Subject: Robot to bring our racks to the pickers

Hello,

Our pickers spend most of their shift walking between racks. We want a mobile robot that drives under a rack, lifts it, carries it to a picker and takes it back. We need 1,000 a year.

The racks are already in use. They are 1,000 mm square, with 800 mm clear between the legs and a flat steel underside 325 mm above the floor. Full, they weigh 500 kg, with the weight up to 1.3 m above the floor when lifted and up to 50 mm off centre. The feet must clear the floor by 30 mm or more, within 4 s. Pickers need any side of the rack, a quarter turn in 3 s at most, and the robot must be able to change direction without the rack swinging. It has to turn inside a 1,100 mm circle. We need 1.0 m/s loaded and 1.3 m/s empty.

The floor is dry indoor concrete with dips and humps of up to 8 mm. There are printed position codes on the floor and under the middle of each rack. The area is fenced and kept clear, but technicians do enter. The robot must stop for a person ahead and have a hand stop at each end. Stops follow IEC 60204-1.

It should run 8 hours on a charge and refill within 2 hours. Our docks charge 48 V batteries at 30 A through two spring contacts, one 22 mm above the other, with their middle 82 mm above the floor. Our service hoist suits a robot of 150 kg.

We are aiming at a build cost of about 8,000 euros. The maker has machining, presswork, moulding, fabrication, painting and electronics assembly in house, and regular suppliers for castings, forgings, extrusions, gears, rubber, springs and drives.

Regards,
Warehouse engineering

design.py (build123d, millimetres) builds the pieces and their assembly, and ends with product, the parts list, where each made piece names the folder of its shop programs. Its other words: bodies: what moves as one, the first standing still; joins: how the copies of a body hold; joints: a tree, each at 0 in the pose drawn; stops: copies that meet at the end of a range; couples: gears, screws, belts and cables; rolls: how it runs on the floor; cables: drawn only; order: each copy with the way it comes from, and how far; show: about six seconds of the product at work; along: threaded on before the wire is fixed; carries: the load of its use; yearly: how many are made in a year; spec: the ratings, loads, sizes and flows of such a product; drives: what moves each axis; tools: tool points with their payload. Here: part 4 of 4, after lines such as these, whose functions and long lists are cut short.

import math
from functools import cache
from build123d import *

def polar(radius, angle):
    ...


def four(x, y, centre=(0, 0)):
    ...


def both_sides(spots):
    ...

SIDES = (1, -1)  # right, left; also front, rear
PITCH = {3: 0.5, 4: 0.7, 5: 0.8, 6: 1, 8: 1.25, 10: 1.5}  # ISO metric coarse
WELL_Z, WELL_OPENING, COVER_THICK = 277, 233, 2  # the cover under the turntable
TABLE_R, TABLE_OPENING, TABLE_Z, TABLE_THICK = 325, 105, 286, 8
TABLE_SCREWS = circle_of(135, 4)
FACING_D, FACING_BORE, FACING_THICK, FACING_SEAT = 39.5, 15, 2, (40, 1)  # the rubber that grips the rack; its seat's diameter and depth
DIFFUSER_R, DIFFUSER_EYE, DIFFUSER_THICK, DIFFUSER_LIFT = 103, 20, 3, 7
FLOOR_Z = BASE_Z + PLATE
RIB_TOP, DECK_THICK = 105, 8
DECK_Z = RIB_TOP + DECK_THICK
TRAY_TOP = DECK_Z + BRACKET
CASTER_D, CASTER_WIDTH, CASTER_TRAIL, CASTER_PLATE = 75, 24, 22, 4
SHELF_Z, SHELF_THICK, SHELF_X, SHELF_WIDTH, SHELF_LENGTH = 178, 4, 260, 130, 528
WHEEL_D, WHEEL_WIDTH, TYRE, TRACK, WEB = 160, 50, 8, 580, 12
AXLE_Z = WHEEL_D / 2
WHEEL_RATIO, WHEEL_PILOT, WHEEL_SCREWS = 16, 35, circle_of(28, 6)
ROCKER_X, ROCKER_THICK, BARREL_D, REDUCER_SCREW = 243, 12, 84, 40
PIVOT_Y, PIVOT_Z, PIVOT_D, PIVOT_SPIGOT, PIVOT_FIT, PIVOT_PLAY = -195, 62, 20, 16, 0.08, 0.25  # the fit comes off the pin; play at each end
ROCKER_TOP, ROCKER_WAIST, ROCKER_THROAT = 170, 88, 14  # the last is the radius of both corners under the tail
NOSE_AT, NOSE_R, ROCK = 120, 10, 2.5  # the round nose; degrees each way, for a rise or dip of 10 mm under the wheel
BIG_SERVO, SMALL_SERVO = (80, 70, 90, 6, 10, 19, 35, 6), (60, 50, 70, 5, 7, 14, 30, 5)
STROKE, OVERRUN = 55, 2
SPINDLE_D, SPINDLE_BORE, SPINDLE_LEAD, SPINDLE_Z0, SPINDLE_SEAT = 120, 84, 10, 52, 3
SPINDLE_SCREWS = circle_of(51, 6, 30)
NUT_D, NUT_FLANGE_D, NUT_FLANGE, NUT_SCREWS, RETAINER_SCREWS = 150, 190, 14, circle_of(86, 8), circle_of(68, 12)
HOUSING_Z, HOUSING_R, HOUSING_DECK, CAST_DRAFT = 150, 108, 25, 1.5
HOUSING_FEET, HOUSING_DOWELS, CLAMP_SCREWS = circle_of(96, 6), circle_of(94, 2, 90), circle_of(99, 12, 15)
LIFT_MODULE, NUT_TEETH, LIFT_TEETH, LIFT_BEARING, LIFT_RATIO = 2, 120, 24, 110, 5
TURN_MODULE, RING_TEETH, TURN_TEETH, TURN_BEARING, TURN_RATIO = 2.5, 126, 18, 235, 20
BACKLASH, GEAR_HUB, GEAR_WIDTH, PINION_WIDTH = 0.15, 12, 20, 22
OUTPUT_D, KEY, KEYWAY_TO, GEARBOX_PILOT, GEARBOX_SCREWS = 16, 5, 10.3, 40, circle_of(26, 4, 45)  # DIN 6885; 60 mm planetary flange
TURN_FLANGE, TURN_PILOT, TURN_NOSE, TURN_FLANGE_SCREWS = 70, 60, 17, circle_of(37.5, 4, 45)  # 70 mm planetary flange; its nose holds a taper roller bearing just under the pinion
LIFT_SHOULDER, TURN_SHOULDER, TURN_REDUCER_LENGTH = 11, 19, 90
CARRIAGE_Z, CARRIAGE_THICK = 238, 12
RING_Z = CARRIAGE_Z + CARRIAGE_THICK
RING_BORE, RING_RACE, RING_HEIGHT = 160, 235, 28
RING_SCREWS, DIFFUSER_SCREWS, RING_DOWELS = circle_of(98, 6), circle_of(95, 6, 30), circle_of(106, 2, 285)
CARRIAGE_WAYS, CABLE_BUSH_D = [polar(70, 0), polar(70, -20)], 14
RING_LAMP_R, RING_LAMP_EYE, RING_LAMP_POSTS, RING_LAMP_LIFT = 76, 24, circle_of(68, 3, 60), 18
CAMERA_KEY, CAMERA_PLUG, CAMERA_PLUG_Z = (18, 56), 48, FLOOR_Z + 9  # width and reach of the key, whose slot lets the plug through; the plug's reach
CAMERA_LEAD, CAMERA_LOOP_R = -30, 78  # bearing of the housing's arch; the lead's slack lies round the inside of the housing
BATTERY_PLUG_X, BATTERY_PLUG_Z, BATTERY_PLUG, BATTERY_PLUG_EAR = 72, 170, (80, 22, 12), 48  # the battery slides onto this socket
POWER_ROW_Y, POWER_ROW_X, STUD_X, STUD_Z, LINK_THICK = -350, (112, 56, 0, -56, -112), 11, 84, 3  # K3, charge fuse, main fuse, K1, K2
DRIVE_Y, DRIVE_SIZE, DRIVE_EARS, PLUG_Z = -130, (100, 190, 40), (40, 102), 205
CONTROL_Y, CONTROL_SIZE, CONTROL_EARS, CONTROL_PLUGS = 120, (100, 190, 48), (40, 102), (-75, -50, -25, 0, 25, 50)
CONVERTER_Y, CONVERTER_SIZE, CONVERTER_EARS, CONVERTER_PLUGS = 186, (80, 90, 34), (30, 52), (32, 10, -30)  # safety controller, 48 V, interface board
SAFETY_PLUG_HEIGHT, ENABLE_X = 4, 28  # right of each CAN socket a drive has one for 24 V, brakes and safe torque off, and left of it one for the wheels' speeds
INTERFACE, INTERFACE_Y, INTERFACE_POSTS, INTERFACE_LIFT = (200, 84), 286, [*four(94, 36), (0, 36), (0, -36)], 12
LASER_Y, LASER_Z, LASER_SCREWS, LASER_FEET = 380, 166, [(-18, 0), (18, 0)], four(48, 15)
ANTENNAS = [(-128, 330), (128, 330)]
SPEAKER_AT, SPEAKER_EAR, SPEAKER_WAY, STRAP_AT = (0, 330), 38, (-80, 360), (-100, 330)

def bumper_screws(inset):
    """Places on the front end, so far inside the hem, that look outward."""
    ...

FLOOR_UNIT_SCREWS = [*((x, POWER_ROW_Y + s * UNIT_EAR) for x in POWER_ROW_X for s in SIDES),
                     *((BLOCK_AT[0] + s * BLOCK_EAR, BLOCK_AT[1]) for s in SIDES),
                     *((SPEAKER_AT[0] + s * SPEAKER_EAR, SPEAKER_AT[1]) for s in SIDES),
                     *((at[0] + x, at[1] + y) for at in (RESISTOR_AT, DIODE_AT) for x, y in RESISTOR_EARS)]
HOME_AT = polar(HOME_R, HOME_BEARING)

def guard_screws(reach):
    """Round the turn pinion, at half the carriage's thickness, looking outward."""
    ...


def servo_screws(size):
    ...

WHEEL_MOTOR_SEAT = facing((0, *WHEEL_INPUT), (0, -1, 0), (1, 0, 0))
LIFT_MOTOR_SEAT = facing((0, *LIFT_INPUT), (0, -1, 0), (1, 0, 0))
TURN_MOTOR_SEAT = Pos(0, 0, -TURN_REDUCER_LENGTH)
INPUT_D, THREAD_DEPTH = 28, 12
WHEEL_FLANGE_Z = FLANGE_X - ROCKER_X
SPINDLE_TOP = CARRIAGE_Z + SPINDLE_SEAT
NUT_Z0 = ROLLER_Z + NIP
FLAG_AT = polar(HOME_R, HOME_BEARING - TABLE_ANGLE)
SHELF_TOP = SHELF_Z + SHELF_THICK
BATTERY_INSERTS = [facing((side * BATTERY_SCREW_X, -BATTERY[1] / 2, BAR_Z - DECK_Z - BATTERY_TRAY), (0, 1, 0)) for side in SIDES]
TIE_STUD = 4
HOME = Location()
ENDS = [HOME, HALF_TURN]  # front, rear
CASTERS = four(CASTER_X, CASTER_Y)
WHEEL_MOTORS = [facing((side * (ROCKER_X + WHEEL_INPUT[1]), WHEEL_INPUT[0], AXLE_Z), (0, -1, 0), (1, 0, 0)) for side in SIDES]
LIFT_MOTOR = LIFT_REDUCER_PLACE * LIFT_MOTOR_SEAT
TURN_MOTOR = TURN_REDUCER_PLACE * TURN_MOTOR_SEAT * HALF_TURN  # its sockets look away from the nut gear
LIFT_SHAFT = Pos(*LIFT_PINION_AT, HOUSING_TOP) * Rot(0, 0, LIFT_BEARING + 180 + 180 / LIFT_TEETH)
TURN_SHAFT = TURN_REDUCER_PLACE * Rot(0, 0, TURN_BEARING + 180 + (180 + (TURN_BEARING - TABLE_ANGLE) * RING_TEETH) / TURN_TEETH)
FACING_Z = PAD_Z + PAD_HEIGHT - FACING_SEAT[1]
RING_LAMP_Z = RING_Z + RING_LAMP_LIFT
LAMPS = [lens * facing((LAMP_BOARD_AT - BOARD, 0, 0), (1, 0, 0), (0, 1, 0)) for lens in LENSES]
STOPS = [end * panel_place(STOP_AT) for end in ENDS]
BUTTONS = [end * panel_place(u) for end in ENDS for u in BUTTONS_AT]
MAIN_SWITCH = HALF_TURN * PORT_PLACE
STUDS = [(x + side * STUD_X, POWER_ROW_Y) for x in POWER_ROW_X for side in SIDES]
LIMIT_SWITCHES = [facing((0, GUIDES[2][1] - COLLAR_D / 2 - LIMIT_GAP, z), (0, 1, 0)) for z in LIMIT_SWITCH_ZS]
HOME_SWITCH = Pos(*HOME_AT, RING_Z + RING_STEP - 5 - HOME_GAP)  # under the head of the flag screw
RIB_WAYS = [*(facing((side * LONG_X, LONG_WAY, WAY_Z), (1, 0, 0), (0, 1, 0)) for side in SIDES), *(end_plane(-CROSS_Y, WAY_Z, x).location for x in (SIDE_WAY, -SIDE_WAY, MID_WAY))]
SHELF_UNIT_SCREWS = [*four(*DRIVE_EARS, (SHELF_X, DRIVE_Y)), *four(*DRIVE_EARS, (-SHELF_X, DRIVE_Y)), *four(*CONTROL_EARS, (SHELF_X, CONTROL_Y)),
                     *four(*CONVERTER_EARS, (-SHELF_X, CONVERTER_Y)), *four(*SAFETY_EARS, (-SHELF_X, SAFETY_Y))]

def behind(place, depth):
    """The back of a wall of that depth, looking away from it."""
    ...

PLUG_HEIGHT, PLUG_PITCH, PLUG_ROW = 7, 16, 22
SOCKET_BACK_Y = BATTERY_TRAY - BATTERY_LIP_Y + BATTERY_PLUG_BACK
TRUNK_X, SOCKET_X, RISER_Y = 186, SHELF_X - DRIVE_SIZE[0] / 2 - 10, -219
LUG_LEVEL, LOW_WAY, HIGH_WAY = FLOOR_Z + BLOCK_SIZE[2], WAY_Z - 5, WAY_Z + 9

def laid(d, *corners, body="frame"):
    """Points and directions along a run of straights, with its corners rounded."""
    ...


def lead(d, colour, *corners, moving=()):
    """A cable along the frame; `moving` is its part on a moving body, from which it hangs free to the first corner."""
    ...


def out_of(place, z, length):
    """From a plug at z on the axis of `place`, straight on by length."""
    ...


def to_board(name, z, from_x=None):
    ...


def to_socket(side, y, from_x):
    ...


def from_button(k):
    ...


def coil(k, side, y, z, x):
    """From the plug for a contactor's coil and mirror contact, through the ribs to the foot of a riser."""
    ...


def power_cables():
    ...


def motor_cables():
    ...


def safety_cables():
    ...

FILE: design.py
def data_cables():
    drives, battery, floor, top, laser, board = (CONTROL_Y + y for y in CONTROL_PLUGS)
    front, rear = (DRIVE_Y + s * (DRIVE_SIZE[1] / 2 + 10) for s in SIDES)
    can_x, can_y, eye_z, way = BATTERY_PLUG_X + 28, SOCKET_BACK_Y, RING_Z + 10, CARRIAGE_WAYS[0][0]
    aerial_y = CONTROL_Y + CONTROL_SIZE[1] / 2 + 10
    slack = [(*polar(CAMERA_LOOP_R, bearing), CAMERA_PLUG_Z) for bearing in range(90, 361 + CAMERA_LEAD, 40)]  # lets the floor camera down 200, to be unplugged under the robot
    return [
        lead(5, "violet", *to_socket(1, drives, 180)[::-1], (180, 5, PLUG_Z), (SHELF_X, 5, PLUG_Z), (SHELF_X, front, PLUG_Z)),
        lead(5, "violet", *((side * SHELF_X, y, z) for side in SIDES for y, z in [(rear, PLUG_Z), (rear - 29, PLUG_Z), (rear - 29, 266)][::side])),
        lead(5, "violet", (can_x, can_y, BATTERY_PLUG_Z), (can_x, -160, BATTERY_PLUG_Z), (172, -135, 222), (172, 20, 222), *to_socket(1, battery, 168)),
        lead(5, "blue", (0, CAMERA_PLUG, CAMERA_PLUG_Z), *slack, (*polar(140, CAMERA_LEAD), CAMERA_PLUG_Z), (*polar(150, CAMERA_LEAD), 150), (147, -30, 196), (150, 50, 196), *to_socket(1, floor, 150)),
        lead(5, "blue", (164, 60, 250), (164, top, 250), *to_socket(1, top, 164), moving=laid(5, (25, 0, eye_z), (way, 0, eye_z), (way, 0, 222), (115, 0, 222), body="carriage")),
        lead(5, "blue", (0, LASER_Y - 33, LASER_Z + 16), (0, 326, LASER_Z + 16), (110, 286, 212), (170, 225, 212), *to_socket(1, laser, 170)),
        lead(6, "black", *to_socket(1, board, 177)[::-1], (177, 200, 190), *to_board("controller", 170, 150)),
        lead(6, "black", *((x, CONVERTER_Y - CONVERTER_PLUGS[2], PLUG_Z) for x in (-SOCKET_X - 10, -177)), *to_board("supply", 170, -160)),
        lead(3, "black", (ANTENNAS[0][0] + 11, ANTENNAS[0][1], TRAY_TOP + 7), (-95, 338, TRAY_TOP + 7), (-60, 338, 140), (96, 338, 140), (104, 286, 150), (116, 276, 196), (SHELF_X, 270, PLUG_Z), (SHELF_X, aerial_y, PLUG_Z)),
        lead(3, "black", (ANTENNAS[1][0], ANTENNAS[1][1] - 11, TRAY_TOP + 7), (ANTENNAS[1][0], 290, TRAY_TOP + 7), (170, 280, 186), (SHELF_X - 20, 255, PLUG_Z - 6), (SHELF_X - 20, aerial_y, PLUG_Z)),
    ]


def board_cables():
    def trunk(side, y, z, name, x=TRUNK_X):
        return [(side * x, y, z), *to_board(name, z, side * x)]

    def lamp(k):
        return out_of(LAMPS[k], -PLUG_HEIGHT, -22)

    ring_way, tail = CARRIAGE_WAYS[1], HOME_SWITCH.position.Z - 36
    drive_x, drive_y = SHELF_X + ENABLE_X, DRIVE_Y + DRIVE_SIZE[1] / 2 + 10
    (release, rise), over_rocker = from_button(3), ROCKER_TOP + 16
    return [
        lead(4, "grey", *from_button(1), *to_board("front release", 166, 170)),
        lead(4, "grey", release, rise, (rise.X, rise.Y, over_rocker), (-190, -281, over_rocker), *trunk(-1, -290, 236, "rear release", 172)),
        lead(4, "grey", (drive_x, drive_y, PLUG_Z), (drive_x, drive_y + 22, PLUG_Z), (drive_x, drive_y + 22, 234), (198, drive_y + 22, 234), (198, 215, 226), *to_board("brakes", 190, 180)),
        lead(4, "grey", *lamp(0), *to_board("front right lamp", 214, 180)), lead(4, "grey", *lamp(1), *to_board("front left lamp", 244, -170)),
        lead(4, "grey", *lamp(2), *trunk(-1, -300, 256, "rear left lamp")), lead(4, "grey", *lamp(3), *trunk(1, -300, 258, "rear right lamp")),
        lead(4, "grey", *coil(0, 1, -280, HIGH_WAY - 3, TRUNK_X + 4), *trunk(1, RISER_Y, 252, "K3")),
        lead(4, "grey", *out_of(MAIN_SWITCH, -18, -14), (176, -362, HIGH_WAY + 4), (176, -290, HIGH_WAY + 4), (200, -250, HIGH_WAY + 4), (TRUNK_X + 6, PIVOT_Y, HIGH_WAY + 4), *trunk(1, PIVOT_Y, 240, "main switch", TRUNK_X + 6)),
        *(lead(3, "grey", *out_of(place, -36, -16), (112 + 8 * k, -216, place.position.Z), (138, -186 - 6 * k, 100), (138, -186 - 6 * k, 240 - 6 * k), *trunk(1, -160, 240 - 6 * k, name))
          for k, (place, name) in enumerate(zip(LIMIT_SWITCHES, ("lower limit", "upper limit")))),
        lead(3, "grey", *trunk(1, 30, 228, "home"), moving=laid(3, (*HOME_AT, tail), (*HOME_AT, tail - 13), (HOME_AT[0] + 18, HOME_AT[1] + 4, tail - 13), body="carriage")),
        lead(3, "grey", *trunk(1, 60, 246, "ring lamp"), moving=laid(3, (*ring_way, RING_LAMP_Z - PLUG_HEIGHT), (*ring_way, 219), (115, ring_way[1], 219), body="carriage")),
        lead(3, "grey", (SPEAKER_AT[0] - 20, SPEAKER_AT[1], FLOOR_Z + 24), (*SPEAKER_WAY, FLOOR_Z + 24), (*SPEAKER_WAY, 175), *to_board("speaker", 175)),
    ]


CABLES = power_cables() + motor_cables() + safety_cables() + data_cables() + board_cables()


def copies(name, *numbers):
    return [f"{name}-{number}" for number in numbers]


def every(name, count):
    return copies(name, *range(1, count + 1))


def share(name, count, k):
    """The k-th lot of `count` copies."""
    return copies(name, *range(k * count + 1, (k + 1) * count + 1))


def ones(*names):
    return [f"{name}-1" for name in names]


def made(name, material, finish, **more):
    return {name: {"folder": name.lower().replace(" ", "_"), "material": material, "finish": finish, **more}}


def bought(name, what, finish, grams, material="steel", threads=()):
    return {name: {"bought": what, "finish": finish, "grams": grams, "material": material, "threads": list(threads)}}


def thread(d, place, z0, z1, male=False, pitch=None):
    return {"male": male, "d": d, "pitch": pitch or PITCH[d], "from": list((place * Pos(0, 0, z0)).position), "to": list((place * Pos(0, 0, z1)).position)}


def threads(d, spots, z0, z1, seat=HOME, male=False):
    return [thread(d, seat * Pos(x, y), z0, z1, male) for x, y in spots]

def spacer_threads(height, d, stud):
    return [thread(d, HOME, 0, -stud, True), thread(d, HOME, height, max(height - 2 * d, 1))]


def put(names, way, travel):
    return {"put": names, "from": list(way), "travel": travel}


def look(place):
    return tuple(Plane(place).z_dir)


def group(name, *steps):
    return {"group": name, "steps": list(steps)}


ABOVE, BELOW, AHEAD, ASTERN = (0, 0, 1), (0, 0, -1), (0, 1, 0), (0, -1, 0)
HANDS = ("right", "left")
STEEL, STRONG_STEEL, FRAME_GREY, BLACK = "mild steel S235", "structural steel S355", "#3a3d42 paint", "#26242a plastic"
WHEEL_SERVO = "servo motor 48 V 750 W, 80 mm frame, 2.39 N m at 3000 rpm, with 1 N m spring brake and 17-bit encoder"
LIFT_SERVO = TURN_SERVO = "servo motor 48 V 400 W, 60 mm frame, 1.27 N m at 3000 rpm, with 1.5 N m spring brake and multi-turn absolute encoder"
WHEEL_GEAR = "right-angle planetary reducer 16:1, sealed flange output on taper roller bearings, 5 kN radial"
LIFT_GEAR = "right-angle planetary reducer 5:1, 60 mm frame, sealed, keyed shaft"
TURN_GEAR = "planetary reducer 20:1, 70 mm flange, 44 N m, sealed, keyed shaft on preloaded taper roller bearings, 3 kN radial at the shaft's middle"
# The guide posts take the torque of screw and turntable. The nut and its bearing take most of the rack's tipping moment:
# 1.7 kN m, which is 600 kg standing on one pad, loads the worst balls like 63 kN of thrust, a fifth of the nut's static rating, and the bearing stands 4.4 kN m.
BALL_SCREW = "hollow ball screw 120 x 10 with preloaded four-point flanged nut and wipers, 300 kN static"
NUT_BEARING = "crossed roller bearing RB15013, 150 x 180 x 13, sealed"
SLEWING_RING = "sealed four-point slewing ring bearing 160 x 320 x 36, 126 hardened outer teeth of module 2.5"
CASTER = "twin-wheel swivel castor 75 mm, polyurethane on ball bearings, 300 kg"

# Machine screws are class 10.9 or better, and those in metal are set with medium thread locker. Gears, ball screw and guide posts are greased.
STANDARD = {
    "ISO4762 M4x8": ["Battery bar screw", "Shelf unit screw", "Laser screw"], "ISO4762 M4x10": ["Floor unit screw"], "ISO4762 M4x14": ["Retainer screw"], "ISO4762 M4x12": ["Top camera screw"],
    "ISO4762 M5x8": ["Home flag screw"], "ISO4762 M5x10": ["Pad plate screw", "Bracket screw"], "ISO4762 M5x16": ["Motor screw"],
    "ISO4762 M6x20": ["Wheel reducer screw", "Wheel motor screw"], "ISO4762 M6x30": ["Nut screw"],
    "ISO4762 M8x12": ["Caster screw"], "ISO4762 M8x25": ["Carriage screw", "Collar screw"], "ISO4762 M8x30": ["Ring screw"],
    "ISO7380 M3x6": ["Board screw"], "ISO7380 M4x8": ["Fascia screw", "Shell screw", "Guard screw", "Hood screw", "Socket screw"], "ISO7380 M4x10": ["Diffuser screw"], "ISO7380 M4x12": ["Insulator screw"],
    "ISO7380 M5x8": ["Skirt screw", "Strap screw"], "ISO7380 M5x10": ["Keeper screw"], "ISO7380 M5x16": ["Lift reducer screw"], "ISO7380 M5x20": ["Clamp screw", "Turn reducer screw"],
    "ISO7380 M6x10": ["Tray screw"], "ISO7380 M6x12": ["Pinion screw", "Shelf screw", "Post screw"], "ISO7380 M6x16": ["Reducer plate screw"], "ISO7380 M6x20": ["Battery guide screw"],
    "ISO7380 M8x16": ["Limit block screw"], "ISO7380 M8x20": ["Turntable screw"], "ISO7380 M8x25": ["Wheel screw", "Housing screw"], "ISO7380 M10x25": ["Guide screw"],
    "ISO10642 M4x10": ["Floor camera screw"], "ISO10642 M4x16": ["Bumper screw"], "ISO10642 M4x20": ["Strip screw"], "ISO10642 M6x20": ["Pad screw"],
    "TAPPING 2.9x9.5": ["Lamp screw"], "ISO4032 M4": ["Strip nut"], "ISO4032 M6": ["Stud nut", "Antenna nut"], "ISO4035 M8x1": ["Switch nut"],
    "ISO2338 6x12": ["Housing dowel", "Reducer plate dowel", "Ring dowel", "Table dowel"], "MAGNET 10x3": ["Door magnet"],
}
BLACK_SCREWS = ("Turntable screw", "Pad plate screw", "Pad screw", "Bumper screw", "Diffuser screw", "Shell screw")
STUD_THREADS = threads(6, both_sides([(STUD_X, 0)]), STUD_Z - FLOOR_Z, STUD_Z - FLOOR_Z + 13, male=True)

PIECES = {
    **made("Base plate", STRONG_STEEL, FRAME_GREY), **made("Long rib", STRONG_STEEL, FRAME_GREY), **made("Cross rib", STRONG_STEEL, FRAME_GREY), **made("Bed rib", STRONG_STEEL, FRAME_GREY),
    **made("Side rail", STRONG_STEEL, FRAME_GREY), **made("Bumper rail", STEEL, FRAME_GREY), **made("Caster plate", STRONG_STEEL, FRAME_GREY), **made("Deck plate", STRONG_STEEL, FRAME_GREY),
    **made("Skirt", STEEL, "#3c9a34 paint"),
    **made("Rocker", STRONG_STEEL, FRAME_GREY), **made("Rocker hub", STRONG_STEEL, FRAME_GREY), **made("Caster seat", STRONG_STEEL, FRAME_GREY),
    **made("Pivot pin", "hardened shaft steel", "steel"), **made("Pin keeper", STEEL, "zinc steel"), **made("Limit block", STEEL, "zinc steel"),
    **made("Wheel hub", "aluminium 6061-T6", "aluminium"), **made("Tyre", "TPU", "#b5482a plastic"),
    **made("Lift housing", "aluminium A356", "aluminium"), **made("Guide sleeve", STRONG_STEEL, "blackened steel"), **made("Guide post", "hardened shaft steel", "steel"),
    **made("Stop collar", "free-cutting steel 11SMnPb30", "zinc steel"), **made("Clamp plate", STEEL, "zinc steel"), **made("Nut gear", "alloy steel 42CrMo4", "blackened steel"),
    **made("Lift pinion", "alloy steel 42CrMo4", "steel"), **made("Turn pinion", "alloy steel 42CrMo4", "steel"), **made("Reducer plate", STEEL, "zinc steel"),
    **made("Retainer", STRONG_STEEL, "zinc steel"), **made("Carriage", "aluminium 6061-T6", "aluminium", threads=[thread(8, Pos(*HOME_AT), 0, CARRIAGE_THICK, pitch=1)]),
    **made("Turntable", STRONG_STEEL, "#3b3838 paint"), **made("Pad plate", STEEL, "#3b3838 paint"), **made("Pad", "aluminium 6061-T6", "#55545a paint"), **made("Pad facing", "rubber NBR", "black rubber"),
    **made("Diffuser", "acrylic", "white plastic"), **made("Diffuser bezel", "aluminium 5052-H32", "#3b3838 paint"), **made("Pinion guard", STEEL, "zinc steel"), **made("Pinion hood", STEEL, "zinc steel"),
    **made("Right post", STEEL, "zinc steel"), **made("Left post", STEEL, "zinc steel"), **made("Battery tray", STEEL, "zinc steel"), **made("Battery bar", STEEL, "zinc steel"),
    **made("Battery guide", STEEL, "zinc steel"), **made("Guide packer", STEEL, "zinc steel"), **made("Contact bush", "copper", "copper"),
    **made("Front tray", "aluminium 5052-H32", "aluminium"), **made("Laser bracket", STEEL, "zinc steel"), **made("Contact bracket", STEEL, "zinc steel"), **made("Switch bracket", STEEL, "zinc steel"),
    **made("Shelf", "aluminium 5052-H32", "aluminium"), **made("Link bar", "copper", "copper"), **made("Charging strip", "copper", "copper"), **made("Insulator", "phenolic laminate", BLACK),
    **made("Interface board", "FR4", "green"), **made("Lamp board", "FR4", "black"), **made("Ring lamp board", "FR4", "white"),
    **made("Shell", "ABS", "#18a5f0 plastic"), **made("Front fascia", "ABS", BLACK), **made("Rear fascia", "ABS", BLACK), **made("Door", "ABS", "#312e35 plastic"),
    **made("Shell block", "ABS", BLACK), **made("Fascia block", "ABS", BLACK), **made("Well cover", "aluminium 5052-H32", "#26242a paint"),
    **made("Lens", "PC", "clear"), **made("Bumper", "rubber EPDM", "black rubber"),

    **bought("Wheel motor", WHEEL_SERVO, "black paint", 2700, "aluminium"), **bought("Wheel motor rotor", WHEEL_SERVO, "steel", 800),
    **bought("Lift motor", LIFT_SERVO, "black paint", 1400, "aluminium"), **bought("Lift motor rotor", LIFT_SERVO, "steel", 400),
    **bought("Turn motor", TURN_SERVO, "black paint", 1400, "aluminium"), **bought("Turn motor rotor", TURN_SERVO, "steel", 400),
    **bought("Wheel reducer", WHEEL_GEAR, "#8d949c paint", 2600, "aluminium", threads(6, four(REDUCER_SCREW, REDUCER_SCREW), 0, -10) + threads(6, servo_screws(BIG_SERVO), 0, THREAD_DEPTH, WHEEL_MOTOR_SEAT)),
    **bought("Wheel reducer output", WHEEL_GEAR, "steel", 1500, threads=threads(8, WHEEL_SCREWS, WHEEL_FLANGE_Z, WHEEL_FLANGE_Z - 15)), **bought("Wheel reducer input", WHEEL_GEAR, "steel", 250),
    **bought("Lift reducer", LIFT_GEAR, "#8d949c paint", 1200, "aluminium", threads(5, GEARBOX_SCREWS, 0, -THREAD_DEPTH) + threads(5, servo_screws(SMALL_SERVO), 0, THREAD_DEPTH, LIFT_MOTOR_SEAT)),
    **bought("Lift reducer output", LIFT_GEAR, "steel", 320, threads=threads(6, [(0, 0)], LIFT_SHOULDER + PINION_WIDTH - 1, LIFT_SHOULDER + PINION_WIDTH - 15)), **bought("Lift reducer input", LIFT_GEAR, "steel", 200),
    **bought("Turn reducer", TURN_GEAR, "#8d949c paint", 1050, "aluminium", threads(5, TURN_FLANGE_SCREWS, 0, -THREAD_DEPTH) + threads(5, servo_screws(SMALL_SERVO), 0, THREAD_DEPTH, TURN_MOTOR_SEAT)),
    **bought("Turn reducer output", TURN_GEAR, "steel", 450, threads=threads(6, [(0, 0)], TURN_SHOULDER + PINION_WIDTH - 1, TURN_SHOULDER + PINION_WIDTH - 15)), **bought("Turn reducer input", TURN_GEAR, "steel", 130),
    **bought("Ball screw", BALL_SCREW, "steel", 7600, threads=threads(8, SPINDLE_SCREWS, SPINDLE_TOP, SPINDLE_TOP - 20)), **bought("Ball nut", BALL_SCREW, "steel", 3700, threads=threads(4, RETAINER_SCREWS, NUT_Z0, NUT_Z0 + 10)),
    **bought("Nut bearing outer ring", NUT_BEARING, "steel", 360), **bought("Nut bearing inner ring", NUT_BEARING, "steel", 320),
    **bought("Slewing inner ring", SLEWING_RING, "steel", 5000, threads=threads(4, DIFFUSER_SCREWS, RING_HEIGHT, RING_HEIGHT - 10)),
    **bought("Slewing outer ring", SLEWING_RING, "steel", 6600, threads=threads(8, TABLE_SCREWS, RING_HEIGHT, RING_HEIGHT - 15) + threads(5, [FLAG_AT], 0, 10)),
    **bought("Caster top", CASTER, "zinc steel", 430), **bought("Caster fork", CASTER, "zinc steel", 550), **bought("Caster wheel", CASTER, "#b5482a plastic", 260, "polyurethane"),
    **bought("Pivot bush", "flanged sintered bronze bush 20 x 24 x 20", "bronze", 28, "bronze"), **bought("Guide bush", "wrapped bronze bush ISO 3547, 25 x 28 x 25", "bronze", 26, "bronze"),
    **bought("Pivot shim", "shim washer DIN 988, 20 x 28 x 2", "steel", 5),
    **bought("Strip washer", "conical spring washer DIN 6796 M4", "zinc steel", 0.4), **bought("Pinion washer", "washer ISO 7094 M6", "zinc steel", 5),
    **bought("Shelf pillar", "hexagon spacer M6 x 65, male and female", "zinc steel", 42, threads=spacer_threads(SHELF_Z - DECK_Z, 6, 8)),
    **bought("Cover pillar", "hexagon spacer M6 x 95, male and female", "zinc steel", 62, threads=spacer_threads(WELL_Z - SHELF_TOP, 6, 12)),
    **bought("Board spacer", "hexagon spacer M3 x 12, male and female", "brass", 2, "brass", spacer_threads(INTERFACE_LIFT, 3, 6)),
    **bought("Ring lamp spacer", "hexagon spacer M3 x 18, male and female", "brass", 3, "brass", spacer_threads(RING_LAMP_LIFT, 3, 6)),
    **bought("Diffuser spacer", "hexagon spacer M4 x 7, male and female", "brass", 2, "brass", spacer_threads(DIFFUSER_LIFT, 4, 6)),
    **bought("Battery", "lithium NMC battery pack 48 V 36 Ah in a steel case with a foot and a sunk handle, with BMS protection, fuse and thermistors", "#30343c paint", 14000, threads=[thread(4, place, 0, 8) for place in BATTERY_INSERTS]),
    **bought("Battery socket", "drawer connector that floats 1.5 mm each way, two poles of 125 A and four signal pins, keyed", "black plastic", 90, "plastic", threads(4, both_sides([(BATTERY_PLUG_EAR, 0)]), 0, 6)),
    **bought("Servo drive", "two-axis servo drive 48 V, 20 A rated and 60 A peak a channel, with 24 V logic supply, safe torque off, brake chopper and resistor, brake outputs, release input and encoder output for the first axis, and CAN", "black paint", 850, "aluminium"),
    **bought("Controller", "fanless vehicle controller 24 V 15 W with inertial sensor, WiFi radio, Ethernet and CAN", "#b8bcc2 paint", 900, "aluminium"),
    **bought("Converter", "DC-DC converter 48 V to 24 V 150 W with input fuse and remote on-off", "aluminium", 450, "aluminium"),
    **bought("Safety controller", "safety controller 24 V 3 W with two-channel inputs, 8k2 edge inputs, 24 V restart input, two speed inputs with ramp monitoring, contactor monitoring and sourcing outputs", "#e2b714 plastic", 250, "plastic"),
    **bought("Safety edge", "self-adhesive pressure-sensitive safety edge switch 14 x 6 in three sections, 25 N, with 8k2 end resistor", "black rubber", 60, "rubber"),
    **bought("Precharge resistor", "aluminium-housed resistor 22 ohm, for pulses of 200 J", "#c9a23a paint", 35, "aluminium"),
    **bought("Wake diode", "diode redundancy module 60 V, two inputs with 5 A fuses, one output", "black plastic", 40, "plastic"),
    **bought("Strip lug", "angled copper cable lug 10 mm2, M4", "copper", 4, "copper"),
    **bought("Charge fuse", "fuse holder 58 V with a 40 A fuse", "#a8251c plastic", 80, "plastic", STUD_THREADS),
    **bought("Contactor", "DC contactor 48 V 100 A (200 A for a minute) with mirror contact, coil 24 V 3 W with varistor", "black plastic", 190, "plastic", STUD_THREADS),
    **bought("Main fuse", "fuse holder 58 V with a 100 A main fuse and a 5 A auxiliary fuse", "#a8251c plastic", 90, "plastic", STUD_THREADS),
    **bought("Terminal block", "three-pole distribution terminal block 125 A with two slow 50 A branch fuses", "grey plastic", 180, "plastic"),
    **bought("Speaker", "loudspeaker 8 ohm 3 W", "black plastic", 110, "plastic"),
    **bought("Floor camera", "code reading camera 24 V 4 W with lamp ring", "black paint", 260, "aluminium"),
    **bought("Top camera", "code reading camera 24 V 3 W", "black paint", 190, "aluminium"),
    **bought("Laser scanner", "laser scanner 24 V 4 W, 270 degrees, 10 m, with switchable sets of protective and warning fields", "black plastic", 130, "plastic", threads(4, LASER_SCREWS, 0, 8)),
    **bought("Antenna", "WiFi antenna with M6 stud", "black plastic", 25, "plastic", [thread(6, HOME, 0, -11, True)]),
    **bought("Proximity switch", "inductive proximity sensor M8 x 1, 24 V, NPN open collector, 2 mm", "nickel", 15, "brass", [thread(8, HOME, 0, -32, True, 1)]),
    **bought("Stop button", "emergency stop button 22 mm, 40 mm mushroom, two NC contacts 24 V 3 A", "#d8281c plastic", 45, "plastic", [thread(22, HOME, 0, -24, True, 1.5)]),
    **bought("Stop button nut", "panel nut M22 x 1.5", "black plastic", 3, "plastic", [thread(22, HOME, 0, 5, False, 1.5)]),
    **bought("Metal button", "stainless push button switch 16 mm, 24 V 2 A", "stainless steel", 18, "stainless steel", [thread(16, HOME, 0, -20, True, 1)]),
    **bought("Metal button nut", "panel nut M16 x 1", "nickel", 3, "brass", [thread(16, HOME, 0, 3, False, 1)]),
    **bought("Main switch", "round rocker switch 20 mm, 60 V 3 A", "black plastic", 8, "plastic", [thread(20, HOME, 0, -12, True, 1)]),
    **bought("Main switch nut", "panel nut M20 x 1", "black plastic", 2, "plastic", [thread(20, HOME, 0, 3, False, 1)]),
    **bought("Earth strap", "antistatic strap of conductive rubber, with an eyelet", "black rubber", 4, "rubber"),
    **bought("Edge grommet", "rubber edge grommet strip for 6 mm plate", "black rubber", 3, "rubber"), **bought("Cable bush", "flanged rubber cable bush 14 x 11 x 12", "black rubber", 1, "rubber"),
    **bought("Harness saddle", "nylon wire saddle on an M4 stand-off", "white plastic", 4, "plastic", [thread(4, HOME, 0, -TIE_STUD, True)]),
    **bought("Carriage tie", "nylon cable tie on an M4 stand-off", "white plastic", 2, "plastic", [thread(4, HOME, 0, -TIE_STUD, True)]),
    **bought("Bumper sleeve", "spacer sleeve 6 x 4.5 x 6", "zinc steel", 0.4),
    **{name: {"bought": size, **({"finish": "blackened steel"} if name in BLACK_SCREWS else {})} for size, names in STANDARD.items() for name in names},
}

BODIES = {
    "frame": ones("Base plate"),
    "carriage": [*ones("Carriage", "Ball screw", "Turn reducer", "Turn motor", "Slewing inner ring", "Top camera", "Ring lamp board", "Diffuser", "Diffuser bezel", "Pinion guard", "Carriage tie"),
                 *every("Carriage screw", 6), *every("Guide post", 3), *every("Guide screw", 3), *every("Stop collar", 3), *every("Collar screw", 3), *every("Guard screw", 2), *every("Cable bush", 2),
                 *every("Turn reducer screw", 4), *share("Motor screw", 4, 1), *every("Ring dowel", 2), *every("Ring screw", 6), *every("Top camera screw", 3),
                 *every("Ring lamp spacer", 3), *share("Board screw", 3, 2), *every("Diffuser spacer", 6), *every("Diffuser screw", 6), "Proximity switch-3", "Switch nut-3"],
    "turntable": [*ones("Turntable", "Slewing outer ring", "Home flag screw"), *every("Table dowel", 2),
                  *(copy for name in ("Turntable screw", "Pad plate", "Pad plate screw", "Pad", "Pad screw", "Pad facing") for copy in every(name, 4))],
    "turn pinion": [*ones("Turn pinion", "Turn reducer output"), "Pinion washer-2", "Pinion screw-2"],
    "turn rotor": ones("Turn motor rotor", "Turn reducer input"),
    "nut": [*ones("Ball nut", "Nut gear", "Nut bearing inner ring", "Retainer"), *every("Nut screw", 8), *every("Retainer screw", len(RETAINER_SCREWS))],
    "lift pinion": ones("Lift pinion", "Lift reducer output", "Pinion washer", "Pinion screw"),
    "lift rotor": ones("Lift motor rotor", "Lift reducer input"),
}


def hinge(name, on, at, axis, **more):
    return {"name": name, "type": "hinge", "on": on, "moves": name, "at": list(at), "axis": list(axis), **more}


JOINTS = [
    {"name": "lift", "type": "slide", "on": "frame", "moves": "carriage", "at": [0, 0, CARRIAGE_Z], "axis": list(ABOVE), "range": [-OVERRUN, STROKE + OVERRUN]},
    hinge("turntable", "carriage", (0, 0, TABLE_Z), ABOVE),
    hinge("turn pinion", "carriage", TURN_SHAFT.position, ABOVE), hinge("turn rotor", "carriage", TURN_MOTOR.position, ABOVE),
    hinge("nut", "frame", (0, 0, HOUSING_Z), ABOVE),
    hinge("lift pinion", "frame", LIFT_SHAFT.position, ABOVE), hinge("lift rotor", "frame", LIFT_MOTOR.position, look(LIFT_MOTOR)),
]
COUPLES = [
    {"follows": "nut", "drive": "lift", "ratio": -360 / SPINDLE_LEAD, "between": ones("Ball nut", "Ball screw"), "unit": True},
    {"follows": "lift pinion", "drive": "nut", "ratio": -NUT_TEETH / LIFT_TEETH, "between": ones("Lift pinion", "Nut gear")},
    {"follows": "lift rotor", "drive": "lift pinion", "ratio": LIFT_RATIO, "between": ones("Lift reducer input", "Lift reducer output"), "unit": True},
    {"follows": "turn pinion", "drive": "turntable", "ratio": -RING_TEETH / TURN_TEETH, "between": ones("Turn pinion", "Slewing outer ring")},
    {"follows": "turn rotor", "drive": "turn pinion", "ratio": TURN_RATIO, "between": ones("Turn reducer input", "Turn reducer output"), "unit": True},
]
STOPS_AT = [{"joint": "lift", "at": -OVERRUN, "between": ones("Stop collar", "Base plate")}, {"joint": "lift", "at": STROKE + OVERRUN, "between": ones("Stop collar", "Guide sleeve")}]
# At the joint: motor torque x ratio x efficiency (wheels 0.85, turntable 0.85, lift 0.75); peak is three times rated.
# The lift's drive is set to give 10 kN at most, which its stops bear, and the turntable's 210 N m, which is 1.4 kN on its pinion.
DRIVES = [{"joint": "lift", "by": ones("Lift motor", "Lift motor rotor"), "rated": 15000, "peak": 45000, "speed": 20, "brake": True},
          {"joint": "turntable", "by": ones("Turn motor", "Turn motor rotor"), "rated": 150, "peak": 450, "speed": 90, "brake": True}]
JOINS = [
    *([f"{rib_name}-{k}", "Base plate-1", "weld"] for rib_name in ("Long rib", "Cross rib", "Bed rib", "Side rail", "Bumper rail") for k in (1, 2)),  # MAG stitch welds
    *([f"{one}-{a}", f"{other}-{b}", "weld"] for one, other in (("Long rib", "Cross rib"), ("Long rib", "Bed rib"), ("Side rail", "Cross rib")) for a in (1, 2) for b in (1, 2)),
    *([f"Caster plate-{k}", rib_copy, "weld"] for k in (1, 2) for rib_copy in (f"Long rib-{k}", "Cross rib-1")),
    *([f"Deck plate-{k}", rib_copy, "weld"] for k in (1, 2) for rib_copy in (f"Long rib-{3 - k}", "Cross rib-2")),
    *([copy, "Lift housing-1", "press"] for copy in every("Guide sleeve", 3) + every("Housing dowel", 2) + every("Reducer plate dowel", 2)),
    *([f"Guide bush-{k + 1}", f"Guide sleeve-{k % 3 + 1}", "press"] for k in range(6)), *([f"Pivot bush-{k + 1}", f"Rocker hub-{k // 2 + 1}", "press"] for k in range(4)),
    *([copy, "Slewing inner ring-1", "press"] for copy in every("Ring dowel", 2)), *([copy, "Slewing outer ring-1", "press"] for copy in every("Table dowel", 2)),
    *([f"Pad facing-{k}", f"Pad-{k}", "glue"] for k in (1, 2, 3, 4)), *([f"Safety edge-{k}", f"Bumper-{k}", "glue"] for k in (1, 2)),
    *([copy, holder, "press"] for copy, holder in zip(every("Cable bush", 3), ones("Carriage", "Carriage", "Front tray"))),
    *([f"Lens-{k + 1}", ("Front fascia-1", "Rear fascia-1")[k // 2], "glue"] for k in range(4)),
    *([copy, "Shell-1", "glue"] for copy in every("Shell block", 4)), *([f"Fascia block-{k + 1}", ("Front fascia-1", "Rear fascia-1")[k // 2], "glue"] for k in range(4)),
    *([copy, "Door-1", "glue"] for copy in every("Door magnet", 4)),
    *([f"Door magnet-{k + 1}", ("Right post-2", "Left post-2")[k // 2], "magnet"] for k in range(4)),
]
ROLLING = []
for k, (hand, side) in enumerate(zip(HANDS, SIDES)):
    def own(*names):
        return [f"{name}-{k + 1}" for name in names]

    rocker_body, wheel_body, rotor_body = (f"{hand} {part}" for part in ("rocker", "wheel", "rotor"))
    BODIES[rocker_body] = [*own("Rocker", "Rocker hub", "Caster seat", "Wheel reducer", "Wheel motor"), *share("Caster top", 1, 2 * k + 1), *share("Caster screw", 4, 2 * k + 1),
                           *share("Pivot bush", 2, k), *share("Wheel reducer screw", 4, k), *share("Wheel motor screw", 4, k)]
    BODIES[wheel_body] = [*own("Wheel hub", "Tyre", "Wheel reducer output"), *share("Wheel screw", 6, k)]
    BODIES[rotor_body] = own("Wheel motor rotor", "Wheel reducer input")
    JOINTS += [hinge(rocker_body, "frame", (side * ROCKER_X, PIVOT_Y, PIVOT_Z), (1, 0, 0), range=[-ROCK, ROCK]),
               hinge(wheel_body, rocker_body, (side * TRACK / 2, 0, AXLE_Z), (1, 0, 0)), hinge(rotor_body, rocker_body, WHEEL_MOTORS[k].position, AHEAD)]
    COUPLES.append({"follows": rotor_body, "drive": wheel_body, "ratio": side * WHEEL_RATIO, "between": own("Wheel reducer input", "Wheel reducer output"), "unit": True})
    STOPS_AT += [{"joint": rocker_body, "at": way * ROCK, "between": own("Rocker", "Limit block")} for way in SIDES]
    DRIVES.append({"joint": wheel_body, "by": own("Wheel motor", "Wheel motor rotor"), "rated": 32, "peak": 97, "speed": 1125, "brake": True})
    JOINS += [[*own("Rocker hub", "Rocker"), "weld"], [*own("Caster seat", "Rocker"), "weld"], [*own("Tyre", "Wheel hub"), "overmould"]]
    ROLLING.append([wheel_body, *own("Tyre")])
for k, (x, y) in enumerate(CASTERS):
    swivel, roller = f"caster {k + 1} swivel", f"caster {k + 1} wheel"
    BODIES[swivel], BODIES[roller] = copies("Caster fork", k + 1), share("Caster wheel", 2, k)
    JOINTS += [hinge(swivel, "frame" if y > 0 else f"{HANDS[x < 0]} rocker", (x, y, RIB_TOP), ABOVE), hinge(roller, swivel, (x, y - CASTER_TRAIL, CASTER_D / 2), (1, 0, 0))]
    ROLLING.append([roller, *BODIES[roller]])


def drive_unit(k):
    """A rocker with its reducer and motor is built on the bench, shimmed and pinned in; the wheel goes on through the side rail's arch."""
    def own(*names):
        return [f"{name}-{k + 1}" for name in names]

    out, inward = (SIDES[k], 0, 0), (-SIDES[k], 0, 0)
    return [group(f"wheel {k + 1}", {"put": own("Wheel hub")}, {"put": own("Tyre"), "in_place": "poured"}),  # injection-moulded onto the primed hub
            group(f"drive {k + 1}", {"put": own("Rocker")}, put(own("Rocker hub"), inward, 90), put(own("Caster seat"), BELOW, 15),
                  put(copies("Pivot bush", 2 * k + 1), out, 30), put(copies("Pivot bush", 2 * k + 2), inward, 30),
                  put(own("Wheel reducer", "Wheel reducer output", "Wheel reducer input"), inward, 80), put(share("Wheel reducer screw", 4, k), out, 25),
                  put(own("Wheel motor", "Wheel motor rotor"), AHEAD, 50), put(share("Wheel motor screw", 4, k), AHEAD, 150)),
            put([f"@drive {k + 1}"], ABOVE, 180), put(share("Pivot shim", 2, k), ABOVE, 70),
            put(own("Pivot pin"), out, 200), put(own("Pin keeper"), out, 10), put(share("Keeper screw", 2, k), out, 15), put(own("Limit block"), AHEAD, 30),
            put([f"@wheel {k + 1}"], out, 90), put(share("Wheel screw", 6, k), out, 30)]


def end_cover(k):
    """A fascia with its lamps and buttons, built on the bench, and its bumper."""
    name, way = ("Front fascia-1", "Rear fascia-1")[k], (AHEAD, ASTERN)[k]
    fittings = [(f"Stop button-{k + 1}", f"Stop button nut-{k + 1}", STOPS[k]), *((f"Metal button-{n + 1}", f"Metal button nut-{n + 1}", BUTTONS[n]) for n in (2 * k, 2 * k + 1))]
    fittings += [("Main switch-1", "Main switch nut-1", MAIN_SWITCH)] * k
    steps = [{"put": [name]}, put(share("Fascia block", 2, k), (ASTERN, AHEAD)[k], 15)]
    for switch, nut, place in fittings:
        steps += [put([switch], look(place), 60), put([nut], look(behind(place, 0)), 50)]
    for n in (2 * k, 2 * k + 1):
        inside = look(behind(LAMPS[n], 0))
        steps += [put(copies("Lens", n + 1), inside, 50), put(copies("Lamp board", n + 1), inside, 20), put(share("Lamp screw", 2, n), inside, 15)]
    return [group(f"end {k + 1}", *steps), put([f"@end {k + 1}"], way, 220), put(share("Fascia screw", 2, k), way, 15), put(copies("Bumper", k + 1), way, 250), put(copies("Safety edge", k + 1), way, 250),
            *(put(copies(name, 4 * k + n + 1), look(ENDS[k] * place), 20) for name in ("Bumper sleeve", "Bumper screw") for n, place in enumerate(bumper_screws(0)))]


LIFT_TAIL = look(behind(LIFT_MOTOR, 0))
ORDER = [
    {"put": ones("Base plate")}, put(every("Long rib", 2), ABOVE, 20), put(every("Cross rib", 2), ABOVE, 90), put(every("Side rail", 2) + every("Bed rib", 2), ABOVE, 90),
    put(every("Bumper rail", 2), ABOVE, 90), put(every("Caster plate", 2) + every("Deck plate", 2), ABOVE, 20),
    *(put(copies("Edge grommet", k + 1), look(way), 12) for k, way in enumerate(RIB_WAYS)),
    *drive_unit(0), *drive_unit(1), put(every("Limit block screw", 4), BELOW, 20),
    put(every("Skirt", 2), BELOW, 40), put(every("Skirt screw", 8), BELOW, 15), put(ones("Earth strap"), BELOW, 10), put(ones("Strap screw"), BELOW, 30),
    *(put([*copies("Caster top", k + 1), *copies("Caster fork", k + 1), *share("Caster wheel", 2, k)], BELOW, 110) for k in range(4)), put(every("Caster screw", 16), BELOW, 120),
    put(ones("Main fuse", "Charge fuse", "Precharge resistor", "Wake diode", "Terminal block", "Speaker", "Switch bracket", "Contact bracket") + every("Contactor", 3), ABOVE, 110),
    put(every("Floor unit screw", len(FLOOR_UNIT_SCREWS)), ABOVE, 110), put(every("Bracket screw", 4), ABOVE, 110),
    put(every("Link bar", 4), ABOVE, 30), put(every("Stud nut", len(STUDS)), ABOVE, 30),
    put(every("Proximity switch", 2), AHEAD, 40), put(every("Switch nut", 2), ASTERN, 25),
    group("contacts", {"put": ones("Insulator")}, put(every("Contact bush", 4), AHEAD, 15), put(every("Charging strip", 2), ASTERN, 10), put(every("Strip screw", 4), ASTERN, 25),
          put(every("Strip lug", 2), AHEAD, 15), put(every("Strip washer", 4), AHEAD, 15), put(every("Strip nut", 4), AHEAD, 15)),
    put(["@contacts"], ASTERN, 40), put(every("Insulator screw", 2), ASTERN, 20),
    group("lift gearmotor", {"put": ones("Lift reducer", "Lift reducer output", "Lift reducer input")}, put(ones("Lift motor", "Lift motor rotor"), LIFT_TAIL, 40), put(share("Motor screw", 4, 0), LIFT_TAIL, 130)),
    group("turn gearmotor", {"put": ones("Turn reducer", "Turn reducer output", "Turn reducer input")}, put(ones("Turn motor", "Turn motor rotor"), BELOW, 40), put(share("Motor screw", 4, 1), BELOW, 100)),
    group("slewing ring", {"put": ones("Slewing inner ring", "Slewing outer ring")}, put(every("Ring dowel", 2), BELOW, 15), put(ones("Home flag screw"), BELOW, 15), put(every("Table dowel", 2), ABOVE, 15)),
    group("carriage", {"put": ones("Carriage")},
          put(["Proximity switch-3"], ABOVE, 40), put(["Switch nut-3"], BELOW, 30), put(["@turn gearmotor"], BELOW, 50), put(every("Turn reducer screw", 4), ABOVE, 25),
          put(ones("Turn pinion"), ABOVE, 30), put(["Pinion washer-2"], ABOVE, 10), put(["Pinion screw-2"], ABOVE, 15),
          put(ones("Pinion guard"), ABOVE, 50), *(put(copies("Guard screw", k + 1), look(place), 15) for k, place in enumerate(guard_screws(0))), put(every("Cable bush", 2) + ones("Carriage tie"), BELOW, 15)),
    group("lift", {"put": ones("Lift housing")}, put(every("Guide sleeve", 3), BELOW, 210), put(share("Guide bush", 3, 0), BELOW, 30), put(share("Guide bush", 3, 1), ABOVE, 30),
          put(every("Housing dowel", 2), BELOW, 15), put(every("Reducer plate dowel", 2), ABOVE, 15),
          put(ones("Nut bearing outer ring", "Nut bearing inner ring"), ABOVE, 20), put(ones("Clamp plate"), ABOVE, 90), put(every("Clamp screw", len(CLAMP_SCREWS)), ABOVE, 25),
          put(ones("Reducer plate"), ABOVE, 20), put(every("Reducer plate screw", 2), ABOVE, 20),
          put(["@lift gearmotor"], BELOW, 160), put(every("Lift reducer screw", 4), ABOVE, 20), put(ones("Lift pinion"), ABOVE, 30), put(ones("Pinion washer"), ABOVE, 10), put(ones("Pinion screw"), ABOVE, 15),
          put(ones("Nut gear"), ABOVE, 90), put(ones("Ball nut", "Ball screw"), ABOVE, 140), put(every("Nut screw", 8), ABOVE, 80), put(ones("Retainer"), BELOW, 120), put(every("Retainer screw", len(RETAINER_SCREWS)), BELOW, 120),
          put(ones("Pinion hood"), ABOVE, 40), put(every("Hood screw", 2), ABOVE, 15),
          put(["@carriage"], ABOVE, 210), put(every("Carriage screw", 6), ABOVE, 30),
          put(every("Guide post", 3), BELOW, 210), put(every("Guide screw", 3), ABOVE, 30), put(every("Stop collar", 3), BELOW, 20), put(every("Collar screw", 3), BELOW, 30),
          put(["@slewing ring"], ABOVE, 40), put(every("Ring screw", 6), ABOVE, 45),
          put(ones("Top camera"), ABOVE, 90), put(every("Top camera screw", 3), ABOVE, 50), put(every("Ring lamp spacer", 3), ABOVE, 45), put(ones("Ring lamp board"), ABOVE, 25),
          put(share("Board screw", 3, 2), ABOVE, 25), put(every("Diffuser spacer", 6), ABOVE, 15), put(ones("Diffuser"), ABOVE, 15), put(ones("Diffuser bezel"), ABOVE, 15), put(every("Diffuser screw", 6), ABOVE, 20)),
    put(["@lift"], ABOVE, 130), put(every("Housing screw", 6), BELOW, 30), put(ones("Floor camera"), BELOW, 110), put(every("Floor camera screw", 3), BELOW, 15),
    group("battery tray", {"put": ones("Battery tray")}, put(ones("Battery socket"), AHEAD, 25), put(every("Socket screw", 2), ASTERN, 15)),
    group("front tray", {"put": ones("Front tray")}, put(every("Antenna", 2) + ["Cable bush-3"], ABOVE, 20), put(every("Antenna nut", 2), BELOW, 15)),
    put(["@battery tray"], ABOVE, 40), put(["@front tray"], ABOVE, 40), put(every("Tray screw", 4), ABOVE, 20),
    put(every("Guide packer", 2), ABOVE, 10), put(every("Battery guide", 2), ABOVE, 10), put(every("Battery guide screw", 4), ABOVE, 25),
    put(every("Right post", 2) + every("Left post", 2), ABOVE, 20), put(every("Post screw", 8), ABOVE, 160),
    put(every("Shelf pillar", 8), ABOVE, 20), put(every("Shelf", 2), ABOVE, 20), put(every("Shelf screw", 4) + every("Cover pillar", 4) + every("Harness saddle", 4), ABOVE, 20),
    put(every("Servo drive", 2) + ones("Controller", "Converter", "Safety controller"), ABOVE, 20), put(every("Shelf unit screw", len(SHELF_UNIT_SCREWS)), ABOVE, 60),
    put(every("Board spacer", 6), ABOVE, 20), put(ones("Interface board"), ABOVE, 20), put(every("Board screw", 6), ABOVE, 20),
    group("laser", {"put": ones("Laser bracket")}, put(ones("Laser scanner"), ABOVE, 10), put(every("Laser screw", 2), BELOW, 60)),
    put(["@laser"], ABOVE, 20), put(copies("Laser screw", 3, 4, 5, 6), ABOVE, 20),
    group("battery", {"put": ones("Battery")}, put(ones("Battery bar"), ASTERN, 20), put(share("Battery bar screw", 2, 0), ASTERN, 20)),
    put(["@battery"], ASTERN, 250), put(share("Battery bar screw", 2, 1), ASTERN, 20),
    *end_cover(0), *end_cover(1),
    put(ones("Well cover"), ABOVE, 20), put(share("Shelf screw", 4, 1), ABOVE, 20),
    group("shell", {"put": ones("Shell")}, put(every("Shell block", 4), BELOW, 15)), put(["@shell"], ABOVE, 260), put(every("Shell screw", 4), ABOVE, 25),
    group("door", {"put": ones("Door")}, put(every("Door magnet", 4), AHEAD, 10)), put(["@door"], ASTERN, 50),
    put(ones("Turntable"), ABOVE, 20), put(every("Turntable screw", 4), ABOVE, 25),
    put(every("Pad plate", 4), ABOVE, 10), put(every("Pad plate screw", 4), ABOVE, 15), put(every("Pad", 4), ABOVE, 10), put(every("Pad screw", 4), ABOVE, 25), put(every("Pad facing", 4), ABOVE, 10),
]

product = {
    "name": "Shelf-lifting warehouse robot",
    "yearly": 1000,
    "pieces": PIECES, "bodies": BODIES, "joins": JOINS, "joints": JOINTS, "stops": STOPS_AT, "couples": COUPLES, "drives": DRIVES,
    "rolls": {"along": list(AHEAD), "wheels": ROLLING},
    "tools": [{"on": "Turntable-1", "at": [0, 0, FACING_Z + FACING_THICK], "payload_kg": 500}],
    "carries": [{"on": every("Pad", 4), "newtons": 5900}],  # sized for 600 kg
    "cables": CABLES, "order": ORDER,
    "show": [{"move": {"roll": 300}, "seconds": 1.5}, {"light": True, "seconds": 0.3}, {"move": {"lift": STROKE}, "seconds": 1.2},
             {"move": {"roll": 600}, "seconds": 1.5}, {"move": {"turntable": 180}, "seconds": 1.5}, {"move": {"lift": 0}, "seconds": 1}],
    "spec": {"size": [700, 900, 300], "grams": 150000, "volts": 48, "run_hours": 8},
}
